**Kick-off: treadle sewing table**

Many households sew without mains power, or prefer to. They own a full-size flat-bed head but have nowhere to put it. We will make a foot-driven sewing table that passes for plain furniture when shut. It sells at a middle price, 20,000 a year.

**The head (fixed)**
- Mass 13.6 kg; bed 368 x 178 x 10 mm, with lugs 12 mm below the hinge pins.
- Takes two 6 mm hinge pins, 243 mm apart, 6 mm under the bed's face.
- Handwheel up to 152 mm, its axis 165 mm above the bed's centre line.
- 70 mm pulley, its groove 23 mm beyond the bed's right end; round belt, 5 to 6 mm.

**In the room**
- Shut, with the head stowed inside: at most 1000 x 550 mm on the floor.
- At most 35 kg without the head.
- Rolls aside for cleaning, but stays put while sewing.

**At work**
- Working surface 700 to 800 mm high, flush with the bed; 570 mm free for knees at the front edge.
- Cloth support to the left, level within 2 mm, carrying 50 N at its far end.
- The working surface carries 400 N without breaking or tipping the table.
- One hand raises the head with at most 70 N.

**Foot drive**
- The foot rocks through 15 to 25 degrees; each cycle turns the head 3.5 to 5 times.
- The treadle survives a 400 N stamp on its front or rear edge.
- The user can throw the belt off and have it picked up again without tools.
- Clothing is kept out of the moving parts.
- Wear is taken up at home with a screwdriver and spanners.
- Ten years at an hour a day, in dry heated rooms.

Processes and suppliers are open.

## Design

The head decides most of this table. It weighs 133 N, hinges at its rear edge and has to vanish under a plain top. Below it, a foot that may stamp with 400 N drives a shaft that must stay in line. I start at the top and work down.

**Hiding the head**

A box over a fixed head would be simple, but it leaves no plain table. A platform that rises straight up needs its own guides. The hinge pins already give a swing, so the head turns down into a well and leans at 87 degrees on a rubber pad.

Above the main board, 864 x 406 x 18 mm, sits a raised frame of the same thickness. Its top is the working surface, at 717 + 36 = 753 mm. A lid hinged at the rear would stand up like a wall and support no cloth. I hinge it at the left, where it turns through 180 degrees and lands on the main board. Because lid and frame are both 18 mm thick, they finish level. The front flap turns up to let the head through, then carries the bed's front edge on a ledge 10 mm below the surface.

Solid wood could move with the seasons by as much as the 1 mm gap round the flap, so the panels are mahogany-veneered plywood, routed and edge-banded. The apron and its end blocks are solid mahogany. The well has two plywood ends and a 3 mm bending-plywood sheet, bent to a 75 mm radius. Its floor slopes up towards the knees.

**Lifting 13.6 kg with one hand**

Unaided, I estimate a pull of 84 N, which is over the limit. A sprung plate beside the bed helps, and also fills the gap where the belt comes through. Its torsion spring has 40 coils of 4.5 mm wire at 21 mm mean diameter, about 27 N mm per degree. With 165 degrees of preload it gives 4.5 N m with the head up, and 27 x 252 = 6.8 N m with it stowed. Wire stress is 32 x 6,800 / (π x 4.5³) = 760 MPa, and about a fifth more at the inside of the tight coils. I estimate the pull falls to about 59 N. A much stronger spring would float the stowed head off its pad.

**One casting for everything that turns**

I could hang the crankshaft between the side frames, 540 mm apart. A stamp on the treadle's rear edge puts 400 x 138 / 135 = 410 N into the pitman. At mid-span that bends an 11 mm shaft to about 540 MPa at its ball groove, and every racking of the legs shifts the bearings. Instead, one cross brace holds both crank and treadle. The crankshaft is then only 111 mm long, and the same load gives 107 MPa.

The brace leans back 7.5 degrees. That puts the crank 41 mm behind the treadle's pivot, so the pitman runs about 18 degrees off vertical at the bottom of its stroke, where an upright brace would give about 25.

Brace, side frames and treadle are grey iron, sand cast flat. A welded tube stand would be lighter, but its bearing seats would need machining after welding, and its ornament would cost work on every piece. In a casting the lattice comes with the pattern, and it also carries load: one side rail standing alone would see about 220 MPa under a loaded corner, too much for ordinary grey iron. Bars are round, oval or tapered both ways so that they draw from the sand. Only seats and bosses are machined, and paired bearing holes are drilled in line.

**Wheel, crank and joints**

Ratios of 3.5 to 5 allow a belt circle of 245 to 350 mm. At 245 mm the same rim would keep only (245/290)³ = 60 % of its inertia for passing dead centre. At 350 mm there is a fifth more rim to spin up. I take a 295 mm wheel; the belt rides at about 290 mm, giving 290 / 70 = 4.1 turns. The crank throw is 22 mm on a 142 mm treadle arm, which gives 18 degrees of rock.

Plain bushes cannot be tightened as they wear. Treadle and crankshaft therefore run on 90 degree cones, set by M12 screws and lock nuts. The crankshaft is bent from 16MnCr5 bar, case-hardened and ground. The pitman's upper joint must pass over the bends, so ten 4 mm balls run between a groove in the crank pin and two races in the pitman head. One race is a screwed cap that takes up wear. Flush with the head it would need a two-pin wrench, and 2.5 mm longer it would come within 1 mm of the crank's bend. So the head's face is cut back 2.5 mm instead, which leaves six flats on the cap free for a 19 mm spanner. Below, a ball on the 6 mm rod sits in an adjustable socket, which takes up misalignment.

A pierced iron guard bows round the wheel's front. On it a sprung shifter leads the belt off the rim; when released, it lays the belt against the rim, where a hooked notch picks it up. A bent-rod guide steadies the rear strand.

Small turned parts come off automatic lathes, the belt plate and brackets are stamped, and the pitman rod is cold headed. At 20,000 tables a year these tools and the casting patterns pay. Hinges, balls, dowels, edge band, bolts, nuts, standard screws and rubber pads are bought.

**Putting it together**

Races, balls and pitman go onto the crank first, then the wheel, and the treadle is clamped to the pitman's socket. The shaft is hung in the brace between its cups, the treadle on its screws, and each cone is set and locked. Guard, shifter and belt guide follow, then the side frames with their casters riveted in. The top is built separately: well ends, flap, frame with lid, and apron. The lift spring is wound in a fixture before its brackets are screwed on, and the well's sheet closes the underside, except for a window at the belt. Four wood screws join top and stand.

**Check against the brief**

- **Head fit:** met. Pins are 243 mm apart and 6 mm down; the bed lies flush. With the head stowed, its lugs reach 12 mm behind the pins, where there is 13 mm of room. A 152 mm handwheel sweeps √(102² + 171²) + 76 = 275 mm from the pins, and the opening gives it 277 mm. The flywheel's groove lies 207 - 184 = 23 mm beyond the bed, and the belt slots are 11 mm wide.
- **Floor space:** met, 864 x 477 mm over the axle rivets.
- **Mass:** estimated at 30.4 kg; to be weighed. The parts added below have 4.6 kg to share.
- **Middle price:** not costed. Castings, tools, bought parts and labour must be priced before release.
- **Heights:** met. The surface is at 753 mm, with 630 mm free under the well's front edge.
- **Cloth support:** level as drawn. The hinge knuckles stand 4.5 mm proud and the lid's two bumpers 3 mm, all of them in front of or behind the cloth's path. The leaf's end is 491 mm outside the left wheels, and I work out tipping at about 140 N, so 50 N does not tip the table. How far leaf and main board bend under it is still to be worked out against the 2 mm. Nobody should lean there until a swing-out leg on the left side frame carries that end. Its top must still be shown to swing in past the main board, whose underside is 18 mm lower than the leaf's.
- **400 N on the surface:** tipping met, since the whole raised surface lies inside the wheels' rectangle. In the wood, the rear rail at the right head hinge sees 400 x 187 x 117 / 304 / 1,900 = 15 MPa over its 304 mm span. Strength, in wood and iron, is to be tested. The belt plate is sprung and gives way under a hand, so there the target is missed. It needs a catch that holds 400 N and is released before the head is lowered. Its place is to be worked out: gripping at the right lip, it would leave 45 mm of plate free in front, which 400 N x 45 mm = 18 N m bends to about 280 MPa, too much for this sheet.
- **Lifting pull:** to be tested. The head has no damper and must be let down by hand. A one-way damper on the belt plate must slow it if it slips. The plate's lip under the bed then bears far more than the spring's push, so its strength needs checking too.
- **Rock and ratio:** met, 18 degrees and 4.1 turns.
- **400 N stamp:** to be tested. I estimate 50 to 65 MPa in the treadle. The most loaded ball takes about 5 x 410 / 10 = 205 N, near what a 4 mm ball stands without denting its race. The wheel's set screw must hold 410 x 0.022 = 9 N m if the belt jams.
- **Belt release:** to be tested.
- **Clothing:** missed at the wheel's back, which stays open; the guard over its front is to be tested. A second guard must close the back, clear of the belt. How to hold its upper end is to be worked out, since the belt and its guide lie between there and the brace.
- **Adjustment:** met. The cones, the lower ball joint and the cap of the crank's ball race are all set with a screwdriver and spanners.
- **Ten-year life:** to be tested. The cones are greased but unsealed.
- **Rolling and standing:** it rolls. Staying put is to be tested: the casters have no brake, but they roll only lengthwise, and pedalling pushes across them.

One more risk has to go. The lid has no stay, and falling from upright it lands with about 2.2 x 9.81 x 0.26 = 5.6 J. That can crush fingers. Lying level, the lid pulls with the same 5.6 N m, so friction hinges that hold more must replace the plain pair. Which ones fit the 18 mm boards is to be worked out.

The model that follows has none of the changes called for above, and cannot be released without them.

design.py (build123d, millimetres) builds the pieces and their assembly, and ends with product, the parts list, where each made piece names the folder of its shop programs. Its other words: bodies: what moves as one, the first standing still; joins: how the copies of a body hold; joints: a tree, each at 0 in the pose drawn; after: joints that move first; holds_by: the pair that keeps a setting, or hand, or load; stops: copies that meet at the end of a range; loops: pins that close a linkage; rolls: how it runs on the floor; springs: their two ends; order: each copy with the way it comes from, and how far; show: about six seconds of the product at work; along: threaded on before the wire is fixed; carries: the load of its use; yearly: how many are made in a year; spec: the ratings, loads, sizes and flows of such a product; turn: leaves its place by turning. Part 1 of 3:

FILE: design.py
"""Treadle sewing table: a folding wooden top on a cast-iron stand with a foot drive."""
from functools import cache
from math import acos, cos, degrees, radians, sin, sqrt, tan

from build123d import *


# ---- Top, in plan about the middle of the main board
PLY, CORNER_R, EDGING, EDGE_R = 18, 15, 1, 0.8  # veneered plywood, banded with mahogany on the edges that show
BOARD_L, BOARD_D = 864, 406
LID_X0, LID_X1, LID_HALF, LID_GAP = -238, 272, 171, 3
FLAP_X0, FLAP_GAP = -194, 1
BED_L, BED_D, BED_REAR = 368, 178, 112  # full-size flat-bed sewing head
BED_LIP, BED_SINK = 10, 10  # ledge under the head's front edge
BED_PLAY, BED_GAP, BED_CORNER, RAIL_STEP = 2, 3, 6.5, 7  # room round the bed, behind it, and under the rear rail where its edge swings
BED_SWING, STOW = 13, 87  # room behind the pins for the lugs under the stowed bed, and the angle at which it hangs
HEAD_PINS, HEAD_PIN_D, HEAD_PIN_DROP = 243, 6, 6  # standard hinge pins of a flat-bed head, and their depth under its face
HEAD_PIN_BACK, HEAD_PIN_L, HEAD_SHANK_D, HEAD_CHEEKS = 10, 32, 7, (14, 5)  # the pins swing inside the rear rail
HEAD_HINGE_D, HEAD_HINGE_T, HEAD_HINGE_BACK, HEAD_SCREW_BACK = 28, 3, 5, 14
OPENING_FRONT, OPENING_LEFT = -155, -155  # where the head's arm and a handwheel of up to 152 pass the board
# hinges as (length, leaf width, leaf thickness, knuckle radius, leaf's corner radius, screw holes)
FLAP_HINGE, FLAP_HINGE_HALF, FLAP_OPEN = (38, 16, 2, 3.5, 4, [(-13, 10), (0, 10), (13, 10)]), 168, 107
HINGE_PIN_D, HINGE_GRIP = 3.2, 0.04  # the pin's knurl is drawn as a grip
LID_HINGE, LID_HINGE_Y, LID_PIN_D, LID_JOINT = (32, 32, 1.5, 3, 15, [(-8, 11), (8, 11), (0, 25)]), 130, 3, 1  # let into the faces, clear of the cloth's path
BUMPERS = [(255, -140), (255, 140)]
FRAME_SCREWS = [(-220, -95), (-220, 0), (-220, 95), (-150, 155), (-80, 155), (261, -35), (261, 125)]
APRON_L, APRON_H, APRON_T, APRON_Y = 496, 74, 18, -174
BLOCK_L, BLOCK_T, BLOCK_RISE = 45, 22, 6
DOWEL_D, DOWEL_L, DOWEL_Z = 8, 25, (-18, -52)
APRON_SCREW_X, SCREW_SEAT = (-180, -60, 60, 180), 18  # wood under the heads of the apron's screws
WELL_X, WELL_END_T, WELL_T = (-208, 238), 18, 3
WELL_FRONT, WELL_REAR, WELL_R, WELL_DROP, WELL_SLOPE = -158, 192, 75, 94, 18
WELL_SCREW_Y, WELL_WINDOW_X, WELL_WINDOW_FRONT = (-120, 20, 150), 168, 24
FLOOR_SCREWS, BACK_SCREWS, SHEET_HOLE = (35, 250), (20, 80), 4  # hold the well's sheet, down its slope and down its back
REST, REST_DROP, REST_PITCH, REST_PAD = (70, 40, 30), 112, 40, (20, 6)  # the padded cleat that the stowed head's bed leans on

# ---- Stand; a side frame is drawn flat, as (depth from the middle, height)
# Cast bars meet without the small fillets that a pattern maker adds
LEG_H, LEG_HALF, STAND_X = 717, 270, 12
STOCK, DRAFT, CUTTER = 1.5, 3, 8
RAIL, ARCH, RING, LATTICE = (12, 19), (11, 15), 10.5, 8.5  # bars: round, or oval as (wide, thick)
FOOT_Y, FOOT_W, FOOT_R, FORK_W = 222, 27, 10, 10
CASTER_D, CASTER_W, AXLE_D, RIVET_HEAD = 28, 8, 5, 3
TOP_RAIL_Z, PAD_Y, PAD_H = 709, 118, 12
RAIL_LINE = [(101, TOP_RAIL_Z), (91, 580), (86, 430), (128, 305), (198, 160), (219, 80), (FOOT_Y, 40)]
ARCH_LINE = [(3, 92), (20, 70), (55, 70), (130, 114), (188, 106), (219, 41)]
LATTICE_WAVES = [[(0, 538), (42, 622), (90, 538)], [(0, 532), (47, 453), (90, 532)], [(0, 373), (47, 447), (104, 373)]]
LATTICE_CROWN = [(25, 304), (22, 367), (-22, 367), (-25, 304)]
LATTICE_BARS = [[(68, TOP_RAIL_Z), (62, 626), (30, 626), (11, TOP_RAIL_Z)],
                [(106, 367), (79, 367), (72, 300), (52, 281)],
                [(134, 296), (122, 204), (76, 204)],
                [(76, 198), (116, 198), (126, 117), (180, 117), (181, 193)],
                [(48, 116), (62, 102), (72, 82)]]
MEDALLION_Z, MEDALLION, BAND, SHIELD, MEDALLION_SPOKE = 200, (76, 110), (56, 87), (34, 60, 7), (12, 6.2)
BOLT_Z, BOSS_R, BOSS_H = 97, 12, 12
WEB_END, WEB_W, WEB_T = 90, (20, 48), 14  # the upper bosses grow out of the rails

# ---- Cross brace, drawn flat about the line of its lower bolts; it leans to the rear
LEAN, BRACE_H, ARM = 7.5, 451, 16
BRACE_END, END_L = LEG_HALF - BOSS_H, 22
SHAFT_V, CUP_FACE, CUP_BOSS = 259, 100, (216, 236)
PIVOT_V, TREADLE_U, PIVOT_BOSS = -54, -41, (174, 192)
WHEEL_U, SEAT_V, SEAT_R, SEAT_H = 195, 45, 30, 9
GUIDE_AT, GUIDE_REACH, GUIDE_R, GUIDE_D = (225, 420), 96, 16, 8
ARM_LINES = [[(-247, BRACE_H), (-226, 432), (-180, 427), (-143, 385), (-146, 272), (-202, 178), (-243, 55), (-247, 3)],
             [(247, BRACE_H), (230, 438), (170, 433), (90, 358), (89, 250), (136, 162), (187, 58)]]
TIE, TIE_V, BOTTOM_BAR = 14.5, -78, 11.5
TIE_LINES = [[(224, 437), (228, 100), (207, 60)],
             [(210, 41), (243, 34), (247, 3)],
             [(180, 37), (142, 16), (142, -52)],
             [(-247, -3), (-243, -19), (-225, -29), (-224, -52)]]
PANEL_U, PANEL_V, PANEL_T = (-146, 91), (288, 349), 9
PANEL_CORNERS = [(-148, 380, 0), (-136, 349, 0), (76, 349, 0), (108, 375, 0), (91, 340, 0), (93, 255, 0), (98, 237, 0), (66, 286, 30), (-132, 286, 30), (-160, 249, 0), (-146, 295, 0)]
PANEL_SLOTS, PANEL_PITCH, PANEL_SLOT = 8, 27.5, (17, 42)
PANEL_BARS = [([(-154, 393), (-136, PANEL_V[1]), (76, PANEL_V[1]), (117, 384)], 25), ([(-169, 234), (-138, PANEL_V[0]), (72, PANEL_V[0]), (104, 222)], 50)]
KNOT, KNOT_V, TIE_KNOT = (36, 17, 9), (PANEL_V[0] - 5, PANEL_V[1] + 4), (26, 11.5, 7.5)
SCROLL, SCROLL_H = [(-33, -5, 5), (10, -9, 9), (10, 17, 9)], 11.5  # the curled leaf on the panel's knots

# ---- Treadle, about the middle of its pivot axis
TREADLE_HALF, TREADLE_FRONT, TREADLE_REAR, TREADLE_RIM = 159, -77, 138, 11.5
TREADLE_BAR = [(3, 0), (2, 3.5), (-2, 3.5), (-3, 0), (-1.7, -5), (1.7, -5)]  # flat on top, for the sole
KEEL_W, KEEL_DEPTH = 9.5, (9, 16)  # a rib under the rim, deepest at the rear
TREADLE_WAVES, TREADLE_ROWS, EAR_X, EAR_R = 7, 6, 168, 9
LUG_Y, LUG_R, LUG_T, SOCKET_TILT = 142, 15, 12, 11

# ---- Drive
WHEEL_D, RIM_H, RIM_W = 295, 22, 15  # fits the lathe's swing of 300
GROOVE_TOP, GROOVE_ROOT, GROOVE_DEPTH = 7, 3, 5.5  # vee for a round belt of 5 to 6
PICKUP, PICKUP_R, PICKUP_FLOOR = [(5, 3), (-8.5, -2), (5, 45)], 4, -1  # hooked notch in the groove's left lip, from the rim; the shifter's return lays a thrown belt into it
HUB_D, HUB_Z = 30, (-16, 10)
SET_SCREW_Z, SET_SCREW_L, SET_SCREW_LEAN = -10.5, 10, 6  # screw and flat lean away from the rim, so that the tap's chuck passes it
HUB_GRIP, HUB_CENTRE = (26, 9), 11  # the true end that the lathe grips, and the mouth for its centre
SPOKES, SPOKE, SPOKE_LINE = 6, 10, [(10, 0), (52, 13), (100, -14), (134, -1)]
CRANK_U, THROW, CRANK_D, CRANK_BEND, CRANK_ANGLE, CRANK_PIN = 145, 22, 11, 12, 65, 12
CRANK_TIPS, TIP_D, WHEEL_BORE, FLAT_DEPTH, FLAT_W = (99, 210), 2, 10, 1, 6
CONE_D, CONE_PILOT, CONE_PLAY = 8, 3, 0.03  # mouth and grease hole of the 90 degree cone seats
SCREW_D, PIVOT_L, CUP_SCREW_L, SLOT_W, SLOT_DEPTH = 12, 38, 39, 2, 2.5
CUP_D, CUP_L, CUP_FLANGE, CUP_PLAY = 11, 10, (14, 2), 0.02
CUP_PITCH, CUP_CORE = 1, 11.1  # the cup screw's fine thread: its core hole passes drill and reamer to the fixed cup's seat
BALL_D, BALLS, TRACK_R, TRACK_EASE, RACE_PLAY = 4, 10, 7.1, 0.1, 0.02
EYE_D, EYE_W, EYE_BOSS, EYE_NECK = 32, 14, 13, 27
EYE_HOLE, EYE_FLOOR, EYE_TOP, WASHER_D, WASHER_FLANGE = 14.5, -5, 4.5, 19, 2  # the cap's spanner flats stand out above the top
CAP_D, CAP_SKIRT, CAP_FLATS, PAD_D, PAD_L = 24, -1, 19, 4.8, 3
ROD_D, ROD_BALL, ROD_THREAD = 6, 10, 24
ROD_FLATS, ROD_FLAT_L, SOCKET_FLATS = 5, 8, 19  # for spanners
SOCKET_D, SOCKET_L, SOCKET_FLANGE, SOCKET_MOUTH, BALL_RISE = 16, 20, (22, 3.5), 8.2, 4
PLUG_D, PLUG_END, PLUG_NOSE = 12, 29, (10.6, 3)  # the plain nose passes the tap's lead

# ---- Dress guard, drawn about the middle of its chord, and belt shifter
GUARD_CHORD, GUARD_R, GUARD_TILT, GUARD_BALL, GUARD_FOOT, GUARD_TOP = 312, 260, 28, 16, 10, 6
SPINE_X, SPINE, GUARD_RIM, GUARD_BAR = -5, (26, 12), 7.5, 5.5
GUARD_EDGE = [(-4, 150), (-30, 170), (-86, 160), (-93, 122), (-73, 87), (-50, 50), (-22, -25), (-6, -95)]
GUARD_BARS = [[(-85, 110), (-70, 99), (-60, 112), (-48, 99), (-34, 118), (-8, 113)],
              [(-63, 163), (-57, 142), (-65, 124), (-60, 108)], [(-39, 166), (-32, 145), (-38, 128), (-32, 115)],
              [(-48, 103), (-44, 88), (-50, 74), (-43, 53)], [(-56, 60), (-46, 58), (-37, 44), (-25, 63), (-8, 60)]]
SHIFTER_X, SHIFTER_HUB, SHIFTER_R, SHIFTER_Z, SHIFTER_BORE = 5, 12, 16, (10, 15.8), 8
SHIFTER_EYE, SHIFTER_LOOP, SHIFTER_THROW = (22, 8), (25, 6, 9), 50
PEG_D, PEG_R, PEG_DEPTH = 4, 11.5, 8  # slotted spring pins
GUARD_PEGS = (-8.5, 8.5)  # keep the guard from turning on its bolt
RETURN_WIRE, RETURN_R, RETURN_PITCH, RETURN_COILS, RETURN_LEG = 1.2, 7.5, 1.4, 4, 11

# ---- Head lift, about its rod
SHEET, LIFT_Y, LIFT_DROP, LIFT_ROD_D = 1.5, 148, 15.5, 12
PLATE_W, PLATE_Y, PLATE_RIM = 40, (-190, -39), 9
LIP_Y, LIP_W = (-145, -115), (16, 9)  # the left lip carries the bed, the right one stops under the frame
BELT_SLOTS, BELT_SLOT = (PLATE_Y[0], -55), (22, 11)  # pass a round belt of 5 to 6; the front one is open, so that the plate clears the brace
BRACKET_W, BRACKET_HALF, BRACKET_SCREW_Y = 36.4, 17, 11
# 27 N mm a degree: 4.5 N m with the head up, 6.8 N m with it stowed
LIFT_WIRE, LIFT_R, LIFT_PITCH, LIFT_COILS, LIFT_PRELOAD = 4.5, 10.5, 4.8, 40, 165
LIFT_LEGS, LIFT_HOOK, LIFT_KNEE, LIFT_KINK = (23, 50), 8, 7, 75
CLIP_D, CLIP_T, CLIP_OUTER = 9, 1.1, 18.5  # DIN 6799 9

# ---- What follows from the sizes
UP, DOWN = (0, 0, 1), (0, 0, -1)
BOARD_TOP, FRAME_TOP = LEG_H + PLY, LEG_H + 2 * PLY
BELT_X = STAND_X + WHEEL_U
BED_X0, BED_FRONT = -BED_L / 2 - BED_PLAY, BED_REAR - BED_GAP - BED_D - BED_PLAY
HEAD_PIN_Y, HEAD_PIN_Z, FLAP_REAR = BED_REAR + HEAD_PIN_BACK, FRAME_TOP - HEAD_PIN_DROP, BED_FRONT + BED_LIP
BLOCK_X = APRON_L / 2 + BLOCK_L / 2
HINGE_L, HINGE_W, HINGE_T, HINGE_R, HINGE_CORNER, HINGE_HOLES = FLAP_HINGE
LEAF_L, LEAF_W, LEAF_T, LEAF_R, LEAF_CORNER, LEAF_HOLES = LID_HINGE
FLAP_HINGES = [((FLAP_X0 + LID_X1) / 2 + x, -LID_HALF - HINGE_R) for x in (-FLAP_HINGE_HALF, FLAP_HINGE_HALF)]
LID_HINGES = [(LID_X0 - LID_JOINT / 2, s * LID_HINGE_Y) for s in (-1, 1)]
HEAD_HINGES = [(x, HEAD_PIN_Y) for x in (-HEAD_PINS / 2, HEAD_PINS / 2)]
LEG_X = (STAND_X - LEG_HALF, STAND_X + LEG_HALF)
LEG_SCREWS = [(x, y) for x in LEG_X for y in (-PAD_Y, PAD_Y)]
APRON_SCREWS = [(x, APRON_Y) for x in (-BLOCK_X, *APRON_SCREW_X, BLOCK_X)]
WELL_SCREWS = [(x + WELL_END_T / 2, y) for x in WELL_X for y in WELL_SCREW_Y]
REST_FRONT = HEAD_PIN_Y + BED_SINK - HEAD_PIN_DROP - (HEAD_PIN_Z - LEG_H + REST_DROP) / tan(radians(STOW)) + REST_PAD[1]
REST_Y = REST_FRONT + REST[1] / 2
REST_SCREWS = [(REST_Y, s * REST_PITCH / 2 - REST_DROP) for s in (-1, 1)]
LEG_BOSSES = [(0, BOLT_Z)] + [(s * BRACE_H * sin(radians(LEAN)), BOLT_Z + BRACE_H * cos(radians(LEAN))) for s in (-1, 1)]
BRACE_ENDS = [(s * BRACE_END, v, s) for s in (-1, 1) for v in (0, BRACE_H)]
PIVOT_FACES = [(TREADLE_U + s * PIVOT_BOSS[1], PIVOT_V, s) for s in (-1, 1)]
BRACE_FACES = BRACE_ENDS + PIVOT_FACES + [(CUP_FACE, SHAFT_V, 1), (CUP_BOSS[1], SHAFT_V, 1)]
LUG_X = CRANK_U - TREADLE_U
CRANK_WEB = (THROW - 2 * CRANK_BEND * (1 - cos(radians(CRANK_ANGLE)))) / sin(radians(CRANK_ANGLE))
CRANK_HALF = CRANK_PIN / 2 + 2 * CRANK_BEND * sin(radians(CRANK_ANGLE)) + CRANK_WEB * cos(radians(CRANK_ANGLE))
CRANK_X = [u - CRANK_U for u in CRANK_TIPS]
CRANK_SHOULDER = WHEEL_U + HUB_Z[0] - CRANK_U - 0.5
VEE = TRACK_R + (BALL_D / 2 + RACE_PLAY) * sqrt(2)  # radius at which the two races would meet
PLUG_TOP = (ROD_BALL / 2 + CONE_PLAY) * sqrt(2) - (ROD_BALL - 1) / 2
GUARD_DROP = sqrt(GUARD_R**2 - GUARD_CHORD**2 / 4)
RETURN_LEAD = degrees(acos((RETURN_R + (RETURN_WIRE + PEG_D) / 2) / PEG_R))
RETURN_TURN = 360 * RETURN_COILS + 180 - 2 * RETURN_LEAD
LIFT_TAIL_Z = LIFT_DROP - PLY - LIFT_WIRE / 2
LIFT_SHANK = ((LIFT_R + LIFT_KNEE) * cos(radians(LIFT_KINK)) - LIFT_KNEE - LIFT_TAIL_Z) / sin(radians(LIFT_KINK))
LIFT_TAIL_Y = (LIFT_R + LIFT_KNEE) * sin(radians(LIFT_KINK)) + LIFT_SHANK * cos(radians(LIFT_KINK))
LIFT_COIL_X = -PLATE_W / 2 - LIFT_KNEE - 1
LIFT_TAIL_X = LIFT_COIL_X - LIFT_PITCH * (LIFT_COILS + LIFT_KINK / 360)
PLATE_TOP = LIFT_DROP + PLY
BRACKET_X = (round(LIFT_TAIL_X - LIFT_WIRE - BRACKET_W / 2), 0)
CLIP_X = (BRACKET_X[0] - BRACKET_W / 2 - 0.5 - CLIP_T, PLATE_W / 2 + 0.5)
LIFT_ROD_X = (CLIP_X[0] - 3, CLIP_X[1] + 4)

BRACE = Location((STAND_X, 0, BOLT_Z), (90 - LEAN, 0, 0))
CRANK = BRACE * Pos(CRANK_U, SHAFT_V)
WHEEL = BRACE * Pos(WHEEL_U, SHAFT_V) * Rot(0, 90, 0)
SET_SCREW = Pos(0, WHEEL_BORE / 2 - FLAT_DEPTH, SET_SCREW_Z) * Rot(-90 - SET_SCREW_LEAN, 0, 0)
CRANK_FLAT = CRANK.inverse() * WHEEL * SET_SCREW
TREADLE = Pos((BRACE * Pos(TREADLE_U, PIVOT_V)).position)
LUG = Pos(LUG_X, LUG_Y) * Rot(SOCKET_TILT, 0, 0)
SOCKET = TREADLE * LUG * Pos(0, 0, BALL_RISE)
PIN_AT = (CRANK * Pos(0, -THROW)).position
PITMAN_L = (SOCKET.position - PIN_AT).length
PITMAN = Location(Plane(PIN_AT, x_dir=SOCKET.position - PIN_AT, z_dir=(-1, 0, 0)))
ROD_L = PITMAN_L - CAP_D / 2 - PAD_L
ROD_FLAT_Z = ROD_L - ROD_THREAD - ROD_FLAT_L
GUARD_SEAT = Pos(0, -GUARD_CHORD / 2) * Rot(-GUARD_TILT, 0, 0) * Pos(0, 0, -GUARD_FOOT)
GUARD_HEAD = Pos(SHIFTER_X, GUARD_CHORD / 2) * Rot(-90 - GUARD_TILT, 0, 0) * Pos(0, 0, GUARD_TOP)
GUARD = BRACE * Pos(WHEEL_U, SEAT_V, SEAT_H) * GUARD_SEAT.inverse()
SHIFTER = GUARD * GUARD_HEAD
LIFT = Pos(BELT_X, LIFT_Y, BOARD_TOP - LIFT_DROP)
BASE = (Align.CENTER, Align.CENTER, Align.MIN)


# ---- Features that several pieces share
def hole(at, along, d, depth, **finish):
    """One drilled hole; finish: tap, pitch, tap_depth, ream, countersink, point."""
    return dict(at=tuple(at), along=tuple(along), d=d, depth=depth, **finish)


def drill(holes):
    tools = []
    for h in holes:
        mouth = Plane(h["at"], z_dir=h["along"])
        tools.append(Solid.make_cylinder(h.get("ream", h["d"]) / 2, h["depth"], mouth))
        if "tap" in h:
            tools.append(Solid.make_cylinder(h["tap"] / 2, h.get("tap_depth", h["depth"]), mouth))
        if "countersink" in h:
            tools.append(Solid.make_cone(h["countersink"] / 2, 0, h["countersink"] / 2, mouth))
        if "point" in h:
            tools.append(Solid.make_cone(h["d"] / 2, 0, 0.3 * h["d"], mouth.offset(h["depth"])))
    add(tools, mode=Mode.SUBTRACT)


def rectangle(x0, x1, y0, y1, r):
    return [(x0, y0, r), (x1, y0, r), (x1, y1, r), (x0, y1, r)]


def rounded(corners):
    """A face through corners (x, y, radius)."""
    with BuildSketch() as face:
        Polygon(*[c[:2] for c in corners], align=None)
        for x, y, r in corners:
            if r:
                fillet(face.vertices().sort_by_distance((x, y, 0))[0], r)
    return face.sketch


def turned(profile):
    """A solid of revolution about Z through (radius, z)."""
    with BuildPart() as part:
        with BuildSketch(Plane.XZ):
            Polygon(*profile, align=None)
        revolve(axis=Axis.Z)
    return part.part


def curve(points):
    """Lines and arcs from the first point to the last; each corner between is rounded as widely as it can be."""
    points = [Vector(p) for p in points]
    edges, at = [], points[0]
    for before, corner, after in zip(points, points[1:], points[2:]):
        reach = min((corner - at).length, (after - corner).length * (1 if after is points[-1] else 0.5))
        start, end = [corner + (p - corner).normalized() * reach for p in (before, after)]
        if (start - at).length > 1e-6:
            edges.append(Edge.make_line(at, start))
        edges.append(Edge.make_tangent_arc(start, corner - before, end))
        at = end
    return Wire(edges + ([Edge.make_line(at, points[-1])] if (points[-1] - at).length > 1e-6 else []))


def bent(points, radius):
    with BuildLine() as path:
        FilletPolyline(*points, radius=radius)
    return path.wire()


def oval(a, b):
    """A closed oval of four arcs, with half axes a and b."""
    small = 0.75 * a
    large = (a * a + b * b - 2 * b * small) / (2 * (a - small))
    x, y = small * (large - a) / (large - small), large * (b - small) / (large - small)
    ring = [(x, -y), (a, 0), (x, y), (0, b), (-x, y), (-a, 0), (-x, -y), (0, -b), (x, -y)]
    return Wire([Edge.make_three_point_arc(*ring[k:k + 3]) for k in (0, 2, 4, 6)])

def bar(line, size, side=UP):
    """A bar along a wire or a curve: round, oval as (wide, thick), or of a listed section."""
    path = curve(line) if isinstance(line, list) else line
    with BuildPart() as part:
        with BuildSketch(Plane(path @ 0, z_dir=path % 0, x_dir=(path % 0).cross(Vector(side)))):
            if isinstance(size, list):
                Polygon(*size, align=None)
            else:
                Ellipse(size[0] / 2, size[1] / 2) if isinstance(size, tuple) else Circle(size / 2)
        sweep(path=path)
    return part.part


def wave(nodes, steep=0.4):
    """The corners of a wavy bar that runs from crest to trough to crest."""
    return nodes[:1] + [p for (x0, y0), (x1, y1) in zip(nodes, nodes[1:]) for p in ((x0 + steep * (x1 - x0), y0), (x1 - steep * (x1 - x0), y1))] + nodes[-1:]


def flipped(points):
    return [(-x, y) for x, y in reversed(points)]


def drafted(face, half, angle=DRAFT):
    """A face raised to both sides of the parting, with draft."""
    with BuildPart() as part:
        with BuildSketch():
            add(face)
        extrude(amount=half, taper=angle)
        mirror(about=Plane.XY)
    return part.part


def stud(r, half):
    """A round boss that stands out on both sides of the parting."""
    top = r - half * tan(radians(DRAFT))
    return turned([(0, -half), (top, -half), (r, 0), (top, half), (0, half)])

def barrel(x0, x1, y, r):
    """A round boss that lies in the parting along X; its ends are domed to draw."""
    a, b = sorted((x0, x1))
    return Pos(0, y) * Rot(0, 90, 0) * turned([(0, a), (r - 1.5, a + 0.4), (r, a + 1.9), (r, b - 1.9), (r - 1.5, b - 0.4), (0, b)])


def cushion(face, half):
    """A raised ornament with sloping sides and soft edges."""
    with BuildPart() as part:
        add(drafted(face, half, 20))
        fillet([edge for k in (0, -1) for edge in part.edges().group_by(Axis.Z)[k]], 3)
    return part.part


def knot(a, b, half):
    return cushion(rounded([(-a, 0, 6), (0, -b, 11), (a, 0, 6), (0, b, 11)]), half)


def scroll():
    return drafted(rounded(SCROLL), SCROLL_H, 10)


def spot_face(places, d, height=20):
    with Locations(*places):
        Cylinder(d / 2, height, align=BASE, mode=Mode.SUBTRACT)


def driver_slot(z, inward):
    with Locations((0, 0, z + inward * SLOT_DEPTH / 2)):
        Box(2 * SCREW_D, SLOT_W, SLOT_DEPTH, mode=Mode.SUBTRACT)


# ---- Stand
@cache
def side_frame_casting():
    (a, b), (x, y) = MEDALLION, LEG_BOSSES[2]
    with BuildPart() as half:
        add([bar(RAIL_LINE, RAIL), bar(ARCH_LINE, ARCH), *[bar(line, LATTICE) for line in LATTICE_BARS]])
        add(drafted(rounded([(x, y - WEB_W[0] / 2, 0), (WEB_END, y - WEB_W[1] / 2, 0), (WEB_END, y + WEB_W[1] / 2, 0), (x, y + WEB_W[0] / 2, 0)]), WEB_T / 2, 8))
        add(drafted(rounded([(FOOT_Y - 12, CASTER_D / 2, 0), (FOOT_Y + 12, CASTER_D / 2, 0), (FOOT_Y + 11, 40, 8), (FOOT_Y + 2, 58, 4), (FOOT_Y - 14, 54, 4)]), FOOT_R - 0.3, 5))
        add(barrel(FOOT_Y - FOOT_W / 2, FOOT_Y + FOOT_W / 2, CASTER_D / 2, FOOT_R))
        add(drafted(rounded([(FOOT_Y - FORK_W / 2, 0, 0), (FOOT_Y + FORK_W / 2, 0, 0), (FOOT_Y + FORK_W / 2, CASTER_D + 3, 3), (FOOT_Y - FORK_W / 2, CASTER_D + 3, 3)]), FOOT_R + 1, -DRAFT), mode=Mode.SUBTRACT)
        add(drafted(rounded([(PAD_Y - 28, LEG_H - PAD_H - 4, 3), (PAD_Y - 10, LEG_H - PAD_H - 4, 0), (PAD_Y - 10, LEG_H - PAD_H, 0), (PAD_Y + 12, LEG_H - PAD_H, 3), (PAD_Y + 12, LEG_H + STOCK, 0), (PAD_Y - 28, LEG_H + STOCK, 0)]), BOSS_H - 1, 1.5))
    with BuildPart() as frame:
        add([half.part, half.part.mirror(Plane.YZ), bar([(-PAD_Y + 22, TOP_RAIL_Z), (PAD_Y - 22, TOP_RAIL_Z)], (12, 17))]
            + [bar(wave(flipped(nodes[1:]) + nodes), LATTICE) for nodes in LATTICE_WAVES]
            + [bar(LATTICE_CROWN, LATTICE)]
            + [Pos(*at) * stud(BOSS_R, BOSS_H + STOCK) for at in LEG_BOSSES]
            # the medallion: an outer ring, a flat band and a plain shield, joined by six spokes
            + [Pos(0, MEDALLION_Z) * piece for piece in (bar(oval(a, b), RING), bar(oval(*BAND), (16, 7)), cushion(Face(oval(*SHIELD[:2])), SHIELD[2]))]
            + [bar([(f * a * cos(radians(t)), MEDALLION_Z + f * b * sin(radians(t))) for f in (0.2, 1)], MEDALLION_SPOKE) for t in range(0, 360, 60)])
    return frame.part


LEG_BOLT_HOLES = [hole((x, y, BOSS_H), DOWN, 9, 2 * BOSS_H) for x, y in LEG_BOSSES]
LEG_JIG_HOLES = [h for s in (-1, 1) for h in (hole((s * (FOOT_Y + FOOT_W / 2), CASTER_D / 2, 0), (-s, 0, 0), AXLE_D + 0.1, FOOT_W),
                                               hole((s * PAD_Y, LEG_H - PAD_H, 0), (0, 1, 0), 6.6, PAD_H, countersink=12.2))]


def make_side_frame():
    with BuildPart() as frame:
        add(side_frame_casting())
        spot_face([Plane((*at, side * BOSS_H), z_dir=(0, 0, side)) for at in LEG_BOSSES for side in (1, -1)], 2 * BOSS_R + 2)
        spot_face([Plane((0, LEG_H, 0), z_dir=(0, 1, 0))], 3 * PAD_Y)
        drill(LEG_BOLT_HOLES + LEG_JIG_HOLES)
    return frame.part


CASTER_HOLES = [hole((0, 0, CASTER_W / 2), DOWN, AXLE_D + 0.3, CASTER_W)]


@cache
def caster_casting():
    r, h = CASTER_D / 2, CASTER_W / 2
    with BuildPart() as caster:
        with BuildSketch(Plane.XZ):
            add(rounded([(0, -h, 0), (r - 0.2, -h, 1.5), (r, 0, 0), (r - 0.2, h, 1.5), (0, h, 0)]))
        revolve(axis=Axis.Z)
    return caster.part


def make_caster():
    with BuildPart() as caster:
        add(caster_casting())
        drill(CASTER_HOLES)
    return caster.part


@cache
def brace_casting():
    middle, (left, right) = sum(PANEL_U) / 2, [TREADLE_U + s * sum(PIVOT_BOSS) / 2 for s in (-1, 1)]
    bottom = [(left + 1, PIVOT_V), (left + 1, TIE_V), (right - 1, TIE_V), (right - 1, PIVOT_V)]
    slot = drafted(rounded(rectangle(*[s * size / 2 for size in PANEL_SLOT for s in (-1, 1)], 3)), PANEL_T, -8)
    with BuildPart() as panel:
        add(drafted(rounded(PANEL_CORNERS), PANEL_T / 2, 10))
        with Locations((middle, sum(PANEL_V) / 2)), GridLocations(PANEL_PITCH, 0, PANEL_SLOTS, 1):
            add(slot, mode=Mode.SUBTRACT)
    with BuildPart() as brace:
        add([bar(line, ARM) for line in ARM_LINES] + [bar(line, TIE) for line in TIE_LINES] + [bar(bent(bottom, 18), BOTTOM_BAR), panel.part]
            + [bar(bent(*line), TIE) for line in PANEL_BARS]
            + [place * piece for place in (Pos(middle, KNOT_V[1]), Pos(middle, KNOT_V[0]) * Rot(180, 0, 0)) for piece in (knot(*KNOT), scroll())]
            + [Pos(TREADLE_U, TIE_V) * knot(*TIE_KNOT), Pos(WHEEL_U, SEAT_V) * stud(SEAT_R, SEAT_H + STOCK), Pos(*GUIDE_AT) * stud(10, SEAT_H + STOCK)]
            + [barrel(u + s * 2, u - s * END_L, v, BOSS_R) for u, v, s in BRACE_ENDS]
            + [barrel(u + s * 2, TREADLE_U + s * PIVOT_BOSS[0], v, BOSS_R) for u, v, s in PIVOT_FACES]
            + [barrel(CUP_FACE - END_L, CUP_FACE + 2, SHAFT_V, BOSS_R - 1), barrel(CUP_BOSS[0], CUP_BOSS[1] + 2, SHAFT_V, BOSS_R)])
    return brace.part


BRACE_SEATS = [((WHEEL_U, SEAT_V), 2 * SEAT_R + 2), (GUIDE_AT, 22)]
BRACE_JIG_HOLES = ([hole((WHEEL_U, SEAT_V, -SEAT_H), UP, 9, 2 * SEAT_H), hole((*GUIDE_AT, -SEAT_H), UP, 6.8, 2 * SEAT_H + 4, tap=GUIDE_D)]
                   + [hole((WHEEL_U + x, SEAT_V, SEAT_H), DOWN, PEG_D + 0.1, PEG_DEPTH + 1) for x in GUARD_PEGS]
                   + [hole((u, v, 0), (-s, 0, 0), 6.8, 17, tap=8, tap_depth=14) for u, v, s in BRACE_ENDS]
                   + [hole((u, v, 0), (-s, 0, 0), 10.2, PIVOT_BOSS[1] - PIVOT_BOSS[0] + 4, tap=SCREW_D) for u, v, s in PIVOT_FACES]
                   + [hole((CUP_BOSS[1], SHAFT_V, 0), (-1, 0, 0), CUP_CORE, CUP_BOSS[1] - CUP_BOSS[0] + 4, tap=SCREW_D, pitch=CUP_PITCH),
                      hole((CUP_FACE, SHAFT_V, 0), (-1, 0, 0), CUP_D - 0.2, CUP_L + 2, ream=CUP_D),
                      hole((CUP_FACE - CUP_L / 2, SHAFT_V, 1 - BOSS_R), UP, 4.2, BOSS_R - 2, tap=5)])


def make_cross_brace():
    with BuildPart() as brace:
        add(brace_casting())
        with BuildSketch():
            with Locations(*[(u + s * CUTTER / 2, v) for u, v, s in BRACE_FACES]):
                SlotCenterToCenter(2 * BOSS_R, CUTTER, rotation=90)
        extrude(amount=BOSS_R + 1, both=True, mode=Mode.SUBTRACT)
        for at, d in BRACE_SEATS:
            spot_face([Plane((*at, side * SEAT_H), z_dir=(0, 0, side)) for side in (1, -1)], d)
        drill(BRACE_JIG_HOLES)
    return brace.part


@cache
def treadle_casting():
    row, step = (TREADLE_REAR - TREADLE_FRONT - 6) / TREADLE_ROWS, TREADLE_HALF / TREADLE_WAVES
    inner, rim, outer = [rounded(rectangle(-TREADLE_HALF - by, TREADLE_HALF + by, TREADLE_FRONT - by, TREADLE_REAR + by, 7 + by)) for by in (-KEEL_W / 2, 0, KEEL_W / 2)]
    rows = [[(k * step, TREADLE_REAR - 3 - (n + 0.5) * row + (-1) ** (k + n) * (row / 2 - 1.5)) for k in range(-TREADLE_WAVES, TREADLE_WAVES + 1)] for n in range(TREADLE_ROWS)]
    with BuildPart() as keel:
        add(drafted(outer, KEEL_DEPTH[1] + 1))
        add(drafted(inner, KEEL_DEPTH[1] + 1, -DRAFT), mode=Mode.SUBTRACT)
        split(bisect_by=Plane((0, 0, -1), z_dir=DOWN))
        split(bisect_by=Plane((0, TREADLE_FRONT, -KEEL_DEPTH[0]), z_dir=(0, KEEL_DEPTH[1] - KEEL_DEPTH[0], TREADLE_REAR - TREADLE_FRONT)))
        fillet(keel.faces().sort_by(Axis.Z)[0].edges(), 2)
    with BuildPart() as treadle:
        add([bar(rim.wire(), TREADLE_RIM), keel.part] + [bar(wave(nodes, 0.27), TREADLE_BAR) for nodes in rows]
            + [barrel(s * (EAR_X + 2), s * (TREADLE_HALF - 7), 0, EAR_R) for s in (-1, 1)]
            + [bar([(TREADLE_HALF - 2, TREADLE_REAR - 3), (LUG_X, LUG_Y)], TREADLE_RIM + 3), Pos(TREADLE_HALF - 2, TREADLE_REAR - 3) * stud(9, 8), Pos(LUG_X, LUG_Y) * stud(LUG_R, LUG_T - 2)])
    return treadle.part


LUG_FACES = [LUG * Pos(0, 0, LUG_T / 2), LUG * Rot(180, 0, 0) * Pos(0, 0, LUG_T / 2)]
LUG_HOLES = [hole(LUG_FACES[0].position, -Plane(LUG).z_dir, SOCKET_D + 0.5, LUG_T)]
TREADLE_JIG_HOLES = [hole((s * EAR_X, 0, 0), (-s, 0, 0), CONE_PILOT, 7, countersink=CONE_D) for s in (-1, 1)]


def make_treadle():
    with BuildPart() as treadle:
        add(treadle_casting())
        spot_face([Plane((s * EAR_X, 0, 0), z_dir=(s, 0, 0)) for s in (-1, 1)], 2 * EAR_R + 2)
        spot_face(LUG_FACES, 2 * LUG_R + 4)
        drill(LUG_HOLES + TREADLE_JIG_HOLES)
    return treadle.part


@cache
def flywheel_casting():
    r, h = WHEEL_D / 2, RIM_W / 2
    with BuildPart() as wheel:
        with BuildSketch(Plane.XZ):
            add(rounded([(r - RIM_H, 0, 0), (r - RIM_H + 0.5, 1 - h, 3), (r + STOCK + 0.1, -h, 0), (r + STOCK + 0.4, 0, 0), (r + STOCK + 0.1, h, 0), (r - RIM_H + 0.5, h - 1, 3)]))
            add(rounded([(0, HUB_Z[0], 0), (HUB_D / 2 - 0.5, HUB_Z[0], 1), (HUB_D / 2, 0, 0), (HUB_D / 2 - 0.5, HUB_Z[1] + STOCK, 0), (0, HUB_Z[1] + STOCK, 0)]))
        revolve(axis=Axis.Z)
        with PolarLocations(0, SPOKES):
            add(bar(SPOKE_LINE, SPOKE))
    return wheel.part


GROOVE = [(WHEEL_D / 2, GROOVE_TOP / 2), (WHEEL_D / 2 - GROOVE_DEPTH, GROOVE_ROOT / 2), (WHEEL_D / 2 - GROOVE_DEPTH, -GROOVE_ROOT / 2), (WHEEL_D / 2, -GROOVE_TOP / 2)]
NOTCH = [(WHEEL_D / 2 + x, y, PICKUP_R * (x < 0)) for x, y in PICKUP]
WHEEL_JIG_HOLES = [hole((SET_SCREW * Pos(0, 0, SET_SCREW_L)).position, -Plane(SET_SCREW).z_dir, 4.2, SET_SCREW_L + 2, tap=5)]


def make_flywheel():
    r, (grip, neck) = WHEEL_D / 2, (HUB_GRIP[0] / 2, HUB_Z[0] + HUB_GRIP[1])
    with BuildPart() as wheel:
        add(flywheel_casting())
        add(turned([(grip, HUB_Z[0]), (grip, neck), (HUB_D, neck), (HUB_D, HUB_Z[0])]), mode=Mode.SUBTRACT)
        extrude(Pos(0, 0, PICKUP_FLOOR) * rounded(NOTCH), RIM_W, dir=DOWN, mode=Mode.SUBTRACT)
        add(turned([(r, RIM_W), *GROOVE, (r, -RIM_W), (r + 5, -RIM_W), (r + 5, RIM_W)]), mode=Mode.SUBTRACT)
        split(bisect_by=Plane((0, 0, HUB_Z[1]), z_dir=DOWN))
        Cylinder(WHEEL_BORE / 2, 2 * HUB_D, mode=Mode.SUBTRACT)
        add(turned([(0, HUB_Z[1]), (HUB_CENTRE / 2, HUB_Z[1]), (0, HUB_Z[1] - HUB_CENTRE * cos(radians(30)))]), mode=Mode.SUBTRACT)
        drill(WHEEL_JIG_HOLES)
    return wheel.part


def on_guard(points):
    """Points of the guard's plan, lifted onto its curve."""
    return [(x, y, sqrt(GUARD_R**2 - y * y) - GUARD_DROP) for x, y in points]


@cache
def guard_casting():
    end = GUARD_CHORD / 2
    spine = Edge.make_three_point_arc(*on_guard([(SPINE_X, y) for y in (-end - 5, 0, end + 5)]))
    with BuildPart() as guard:
        add(bar(spine, SPINE))
        for s in (-1, 1):
            split(bisect_by=Plane((0, s * (end - 4), 0), z_dir=(0, -s, -tan(radians(DRAFT)))))
        add([bar(on_guard(GUARD_EDGE), GUARD_RIM)] + [bar(on_guard(line), GUARD_BAR) for line in GUARD_BARS])
        with Locations((0, -end), (SHIFTER_X, end)):
            Sphere(GUARD_BALL)
    return guard.part


GUARD_FACES = [GUARD_SEAT * Rot(180, 0, 0), GUARD_HEAD]
GUARD_HOLES = [[hole(GUARD_SEAT.position, Plane(GUARD_SEAT).z_dir, 6.8, 18, tap=8, tap_depth=15)]
               + [hole((GUARD_SEAT * Pos(x, 0)).position, Plane(GUARD_SEAT).z_dir, PEG_D, PEG_DEPTH) for x in GUARD_PEGS],
               [hole(GUARD_HEAD.position, -Plane(GUARD_HEAD).z_dir, 5, 15, tap=6, tap_depth=12),
                hole((GUARD_HEAD * Pos(0, -PEG_R)).position, -Plane(GUARD_HEAD).z_dir, PEG_D, PEG_DEPTH)]]


def make_dress_guard():
    with BuildPart() as guard:
        add(guard_casting())
        spot_face(GUARD_FACES, 2 * GUARD_BALL + 2)
        drill(sum(GUARD_HOLES, []))
    return guard.part


SHIFTER_MID = sum(SHIFTER_Z) / 2
SHIFTER_SLOT = (-90 - degrees(0.5 / PEG_R), degrees(1 / PEG_R) - SHIFTER_THROW)  # start and sweep of the stop slot
SHIFTER_HOLES = [hole((0, 0, 0), UP, SHIFTER_BORE - 0.2, SHIFTER_Z[1], ream=SHIFTER_BORE + 0.1),
                 hole((0, PEG_R, SHIFTER_Z[0]), UP, PEG_D, SHIFTER_Z[1] - SHIFTER_Z[0])]


@cache
def shifter_casting():
    low, top = SHIFTER_Z
    with BuildPart() as shifter:
        add(turned([(0, -STOCK), (SHIFTER_HUB / 2 - 0.3, -STOCK), (SHIFTER_HUB / 2, low), (SHIFTER_R - 0.3, low), (SHIFTER_R, SHIFTER_MID), (SHIFTER_R - 0.3, top + STOCK), (0, top + STOCK)]))
        for x, y, r in ((-SHIFTER_X, *SHIFTER_EYE), SHIFTER_LOOP):
            with Locations((x, y, SHIFTER_MID)):
                Torus(r, 2.5)
    return shifter.part


def make_belt_shifter():
    with BuildPart() as shifter:
        add(shifter_casting())
        split(bisect_by=Plane.XY)
        split(bisect_by=Plane((0, 0, SHIFTER_Z[1]), z_dir=DOWN))
        with BuildSketch(Plane.XY.offset(SHIFTER_Z[0])):
            SlotArc(Edge.make_circle(PEG_R, start_angle=sum(SHIFTER_SLOT), end_angle=SHIFTER_SLOT[0]), PEG_D + 1)
        extrude(amount=SHIFTER_Z[1], mode=Mode.SUBTRACT)
        drill(SHIFTER_HOLES)
    return shifter.part


def make_shifter_spring():
    # wound up the Z axis from the leg at +X; the coil is drawn as a ring
    w, rise = RETURN_WIRE / 2, RETURN_PITCH * RETURN_TURN / 360
    with BuildPart() as spring:
        add(turned([(RETURN_R - w, -w), (RETURN_R + w, -w), (RETURN_R + w, rise + w), (RETURN_R - w, rise + w)]))
        for place in (Pos(RETURN_R, 0) * Rot(90, 0, 0), Rot(0, 0, RETURN_TURN) * Pos(RETURN_R, 0, rise) * Rot(-90, 0, 0)):
            with Locations(place):
                Cylinder(w - 0.01, RETURN_LEG, align=BASE)
    return spring.part

def make_belt_guide():
    """A stem out of the back of the brace, an arm to the belt's line, and an open eye."""
    x, z = WHEEL_U - GUIDE_AT[0], GUIDE_R - GUIDE_REACH
    with BuildPart() as guide:
        with BuildLine(Plane.XZ) as path:
            Line((0, SEAT_H - 3), (0, z + GUIDE_R))
            JernArc((0, z + GUIDE_R), (0, -1), GUIDE_R, -90)
            Line((-GUIDE_R, z), (x, z))
            JernArc((x, z), (-1, 0), GUIDE_R, 180)
            Line((x, z - 2 * GUIDE_R), (x + GUIDE_D, z - 2 * GUIDE_R))
            JernArc((x + GUIDE_D, z - 2 * GUIDE_R), (1, 0), GUIDE_R, 80)
        with BuildSketch(Plane.XY.offset(SEAT_H - 3)):
            Circle(GUIDE_D / 2)
        sweep(path=path.line)
    return guide.part


# ---- Crank, bearings and pitman
SEAT_R_SHAFT = WHEEL_BORE / 2 - 0.01
CRANK_POINTS = [[(TIP_D / 2, CRANK_X[0]), (CRANK_D / 2, CRANK_X[0] + (CRANK_D - TIP_D) / 2)],
                [(TIP_D / 2, CRANK_X[1]), (SEAT_R_SHAFT, CRANK_X[1] - SEAT_R_SHAFT + TIP_D / 2)]]

def make_crankshaft():
    """Along X, with the crank pin toward -Y."""
    left, right = CRANK_POINTS
    knee = CRANK_BEND * tan(radians(CRANK_ANGLE / 2))
    with BuildPart() as shaft:
        with BuildLine() as path:
            FilletPolyline((CRANK_X[0], 0), (knee - CRANK_HALF, 0), (-CRANK_PIN / 2 - knee, -THROW), (CRANK_PIN / 2 + knee, -THROW), (CRANK_HALF - knee, 0), (CRANK_X[1], 0), radius=CRANK_BEND)
        with BuildSketch(Plane.YZ.offset(CRANK_X[0])):
            Circle(CRANK_D / 2)
        sweep(path=path.line)
        with Locations(Rot(0, 90, 0)):
            add(turned([left[0], (CRANK_D, left[0][1] + CRANK_D - TIP_D / 2), (CRANK_D, CRANK_X[0])]), mode=Mode.SUBTRACT)
            add(turned([*right, (SEAT_R_SHAFT, CRANK_SHOULDER), (CRANK_D, CRANK_SHOULDER), (CRANK_D, CRANK_X[1])]), mode=Mode.SUBTRACT)
        with BuildSketch():
            with Locations((0, -THROW - TRACK_R - TRACK_EASE)):
                Circle(BALL_D / 2 + TRACK_EASE + RACE_PLAY)
        revolve(axis=Axis((0, -THROW, 0), (1, 0, 0)), mode=Mode.SUBTRACT)
        with Locations(CRANK_FLAT):
            Box(CRANK_D, FLAT_W, WHEEL_BORE, align=BASE, mode=Mode.SUBTRACT)
    return shaft.part


CONE_SEAT = [(0, -6), (CONE_PILOT / 2, -6), (CONE_PILOT / 2, (CONE_PILOT - CONE_D) / 2), (CONE_D / 2, 0)]
PIVOT_PROFILE = [(0, 0), (TIP_D / 2, 0), (SCREW_D / 2, (TIP_D - SCREW_D) / 2), (SCREW_D / 2, 1.2 - PIVOT_L), (SCREW_D / 2 - 1.2, -PIVOT_L), (0, -PIVOT_L)]
CUP_SCREW_PROFILE = [*CONE_SEAT, (SCREW_D / 2 - 1.2, 0), (SCREW_D / 2, -1.2), (SCREW_D / 2, 1.2 - CUP_SCREW_L), (SCREW_D / 2 - 1.2, -CUP_SCREW_L), (0, -CUP_SCREW_L)]
CUP_R, CUP_END = (CUP_D - CUP_PLAY) / 2, -CUP_FLANGE[1] - CUP_L
CUP_PROFILE = [*CONE_SEAT, (CUP_FLANGE[0] / 2, 0), (CUP_FLANGE[0] / 2, -CUP_FLANGE[1]), (CUP_R, -CUP_FLANGE[1]), (CUP_R, CUP_END + 1), (CUP_R - 0.5, CUP_END), (0, CUP_END)]


def make_pivot_screw():
    with BuildPart() as screw:
        add(turned(PIVOT_PROFILE))
        driver_slot(-PIVOT_L, 1)
    return screw.part


def make_cup_screw():
    with BuildPart() as screw:
        add(turned(CUP_SCREW_PROFILE))
        driver_slot(-CUP_SCREW_L, 1)
    return screw.part


def make_fixed_cup():
    with BuildPart() as cup:
        add(turned(CUP_PROFILE))
    return cup.part


@cache
def pitman_head_casting():
    with BuildPart() as head:
        add(turned([(0, -EYE_W / 2), (EYE_D / 2 - 1.3, -EYE_W / 2), (EYE_D / 2 - 0.3, 1 - EYE_W / 2), (EYE_D / 2, 0), (EYE_D / 2 - 0.3, EYE_TOP + STOCK), (0, EYE_TOP + STOCK)]))
        add(barrel(0, EYE_NECK + 2, 0, EYE_BOSS / 2))
    return head.part


CAP_TAP_DEPTH = EYE_TOP - EYE_FLOOR - 1.5
EYE_NECK_HOLES = [hole((EYE_NECK, 0, 0), (-1, 0, 0), ROD_D - 1, EYE_NECK - CAP_D / 2 + 1, tap=ROD_D)]


def make_pitman_head():
    top = EYE_TOP
    with BuildPart() as head:
        add(pitman_head_casting())
        spot_face([Plane((0, 0, top), z_dir=UP)], EYE_D + 2)
        split(bisect_by=Plane((EYE_NECK, 0, 0), z_dir=(-1, 0, 0)))
        drill([hole((0, 0, top), DOWN, EYE_HOLE, EYE_W), hole((0, 0, top), DOWN, CAP_D - 1, top - EYE_FLOOR, tap=CAP_D, tap_depth=CAP_TAP_DEPTH)] + EYE_NECK_HOLES)
    return head.part


RACE_IN, RACE_OUT = EYE_HOLE / 2, WASHER_D / 2 - 0.3
WASHER_PROFILE = [(RACE_IN, EYE_FLOOR), (RACE_IN, RACE_IN - VEE), (RACE_OUT, RACE_OUT - VEE), (WASHER_D / 2, RACE_OUT - VEE), (WASHER_D / 2, EYE_FLOOR + WASHER_FLANGE),
                  (CAP_D / 2 - 0.55, EYE_FLOOR + WASHER_FLANGE), (CAP_D / 2 - 0.55, EYE_FLOOR)]
CAP_PROFILE = [(RACE_IN, EYE_W / 2), (RACE_IN, VEE - RACE_IN), (VEE - 0.2, 0.2), (VEE - 0.2, CAP_SKIRT), (CAP_D / 2 - 0.6, CAP_SKIRT), (CAP_D / 2, CAP_SKIRT + 0.6), (CAP_D / 2, EYE_W / 2 - 0.6), (CAP_D / 2 - 0.6, EYE_W / 2)]


def make_race_washer():
    with BuildPart() as washer:
        add(turned(WASHER_PROFILE))
    return washer.part


def make_race_cap():
    with BuildPart() as cap:
        add(turned(CAP_PROFILE))
        with BuildSketch(Plane.XY.offset(EYE_TOP)):
            Circle(CAP_D)
            RegularPolygon(CAP_FLATS / 2, 6, major_radius=False, mode=Mode.SUBTRACT)
        extrude(amount=EYE_W, mode=Mode.SUBTRACT)
    return cap.part


def make_brass_pad():
    with BuildPart() as pad:
        Cylinder(PAD_D / 2, PAD_L, align=BASE)
    return pad.part


def spanner_flats(across, z, length):
    with Locations((0, 0, z)), GridLocations(0, 2 * across, 1, 2):
        Box(2 * across, across, length, mode=Mode.SUBTRACT)


def make_pitman_rod():
    with BuildPart() as rod:
        Sphere(ROD_BALL / 2)
        Cylinder(ROD_D / 2, ROD_L, align=BASE)
        spanner_flats(ROD_FLATS, ROD_FLAT_Z, ROD_FLAT_L)
    return rod.part


def socket_seat(r):
    """Height of the socket's 60 degree seat at a radius."""
    return (ROD_BALL / 2 + CONE_PLAY - r * cos(radians(30))) / sin(radians(30))


SOCKET_NECK = LUG_T / 2 - BALL_RISE
SOCKET_TOP = SOCKET_NECK + SOCKET_FLANGE[1]
SOCKET_OUTSIDE = [(SOCKET_D / 2 - 1, -SOCKET_L), (SOCKET_D / 2, 1 - SOCKET_L), (SOCKET_D / 2, SOCKET_NECK), (SOCKET_FLANGE[0] / 2, SOCKET_NECK), (SOCKET_FLANGE[0] / 2, SOCKET_TOP)]
SOCKET_INSIDE = [(SOCKET_MOUTH / 2 + 1.8, SOCKET_TOP), (SOCKET_MOUTH / 2, SOCKET_TOP - 1.8), *[(r, socket_seat(r)) for r in (SOCKET_MOUTH / 2, PLUG_D / 2 - 0.5)], (PLUG_D / 2 - 0.5, -SOCKET_L)]
PLUG_PROFILE = [(0, -PLUG_TOP - (ROD_BALL - 1) / 2), ((ROD_BALL - 1) / 2, -PLUG_TOP), (PLUG_NOSE[0] / 2, -PLUG_TOP), (PLUG_NOSE[0] / 2, -PLUG_TOP - PLUG_NOSE[1]),
                (PLUG_D / 2, -PLUG_TOP - PLUG_NOSE[1] - 0.7), (PLUG_D / 2, 0.7 - PLUG_END), (PLUG_D / 2 - 0.7, -PLUG_END), (0, -PLUG_END)]


def make_ball_socket():
    with BuildPart() as socket:
        add(turned(SOCKET_OUTSIDE + SOCKET_INSIDE))
        drill([hole((0, 0, -SOCKET_L), UP, PLUG_D, SOCKET_L - 1.5)])
        spanner_flats(SOCKET_FLATS, SOCKET_TOP, 2 * SOCKET_FLANGE[1])
    return socket.part


def make_socket_plug():
    with BuildPart() as plug:
        add(turned(PLUG_PROFILE))
        driver_slot(-PLUG_END, 1)
    return plug.part


# ---- Woodwork; each board lies with its underside on z = 0
NOTCH_X, NOTCH_Y = round(BELT_X + LIFT_ROD_X[0] - 6), LIFT_Y + BRACKET_HALF + 1
PLATE_X1, LIP_FRONT, LIP_REAR = BELT_X + PLATE_W / 2, LIFT_Y + LIP_Y[0], LIFT_Y + LIP_Y[1]
CORE_X0, CORE_X1, CORE_HALF, CORE_R = LID_X0 + EDGING, LID_X1 - EDGING, LID_HALF - EDGING, CORNER_R - EDGING
BOARD_OUTLINE = rectangle(EDGING - BOARD_L / 2, BOARD_L / 2 - EDGING, EDGING - BOARD_D / 2, BOARD_D / 2 - EDGING, CORE_R)
BOARD_OPENING = [(OPENING_LEFT, OPENING_FRONT, 20), (WELL_X[1], OPENING_FRONT, BED_CORNER), (WELL_X[1], NOTCH_Y, BED_CORNER), (NOTCH_X, NOTCH_Y, BED_CORNER),
                 (NOTCH_X, HEAD_PIN_Y + BED_SWING, 7), (BED_X0, HEAD_PIN_Y + BED_SWING, BED_CORNER), (BED_X0, BED_FRONT, BED_CORNER), (OPENING_LEFT, BED_FRONT, 10)]
FRAME_OUTLINE = [(CORE_X0, -CORE_HALF, CORE_R), (FLAP_X0 - FLAP_GAP, -CORE_HALF, 0), (OPENING_LEFT - 15 - FLAP_GAP, BED_FRONT, 0), (BED_X0, BED_FRONT, BED_CORNER), (BED_X0, BED_REAR, BED_CORNER),
                 (PLATE_X1 + BED_PLAY, BED_REAR, BED_CORNER), (PLATE_X1 + BED_PLAY, LIP_FRONT + 11, 7), (WELL_X[1], LIP_FRONT + 2, 7), (WELL_X[1], FLAP_REAR + FLAP_GAP, 0),
                 (CORE_X1, FLAP_REAR + FLAP_GAP, 0), (CORE_X1, CORE_HALF, CORE_R), (CORE_X0, CORE_HALF, CORE_R)]
FLAP_OUTLINE = [(FLAP_X0, -CORE_HALF, 0), (CORE_X1, -CORE_HALF, CORE_R), (CORE_X1, FLAP_REAR, 0), (OPENING_LEFT - 13, FLAP_REAR, 0)]
FLAP_LEDGE = rectangle(FLAP_X0, -BED_X0, BED_FRONT, BED_FRONT + 3 * BED_LIP, BED_CORNER)
LID_OUTLINE = rectangle(CORE_X0, CORE_X1, -CORE_HALF, CORE_HALF, CORE_R)
FLAP_RECESSES = [rectangle(x - HINGE_L / 2 - 0.2, x + HINGE_L / 2 + 0.2, y - HINGE_R - 4, y + HINGE_W + 0.2, HINGE_CORNER) for x, y in FLAP_HINGES]
LID_RECESSES = [rectangle(x - LEAF_CORNER, x + LEAF_W + 0.2, y - LEAF_L / 2 - 0.2, y + LEAF_L / 2 + 0.2, LEAF_CORNER) for x, y in LID_HINGES]
HEAD_SEATS = [(x, y + HEAD_HINGE_BACK) for x, y in HEAD_HINGES]
HEAD_SLOTS = [rectangle(x - HEAD_CHEEKS[0] / 2 - 0.2, x + HEAD_CHEEKS[0] / 2 + 0.2, BED_REAR - 5, y + HEAD_CHEEKS[1] + 0.2, 3.5) for x, y in HEAD_HINGES]
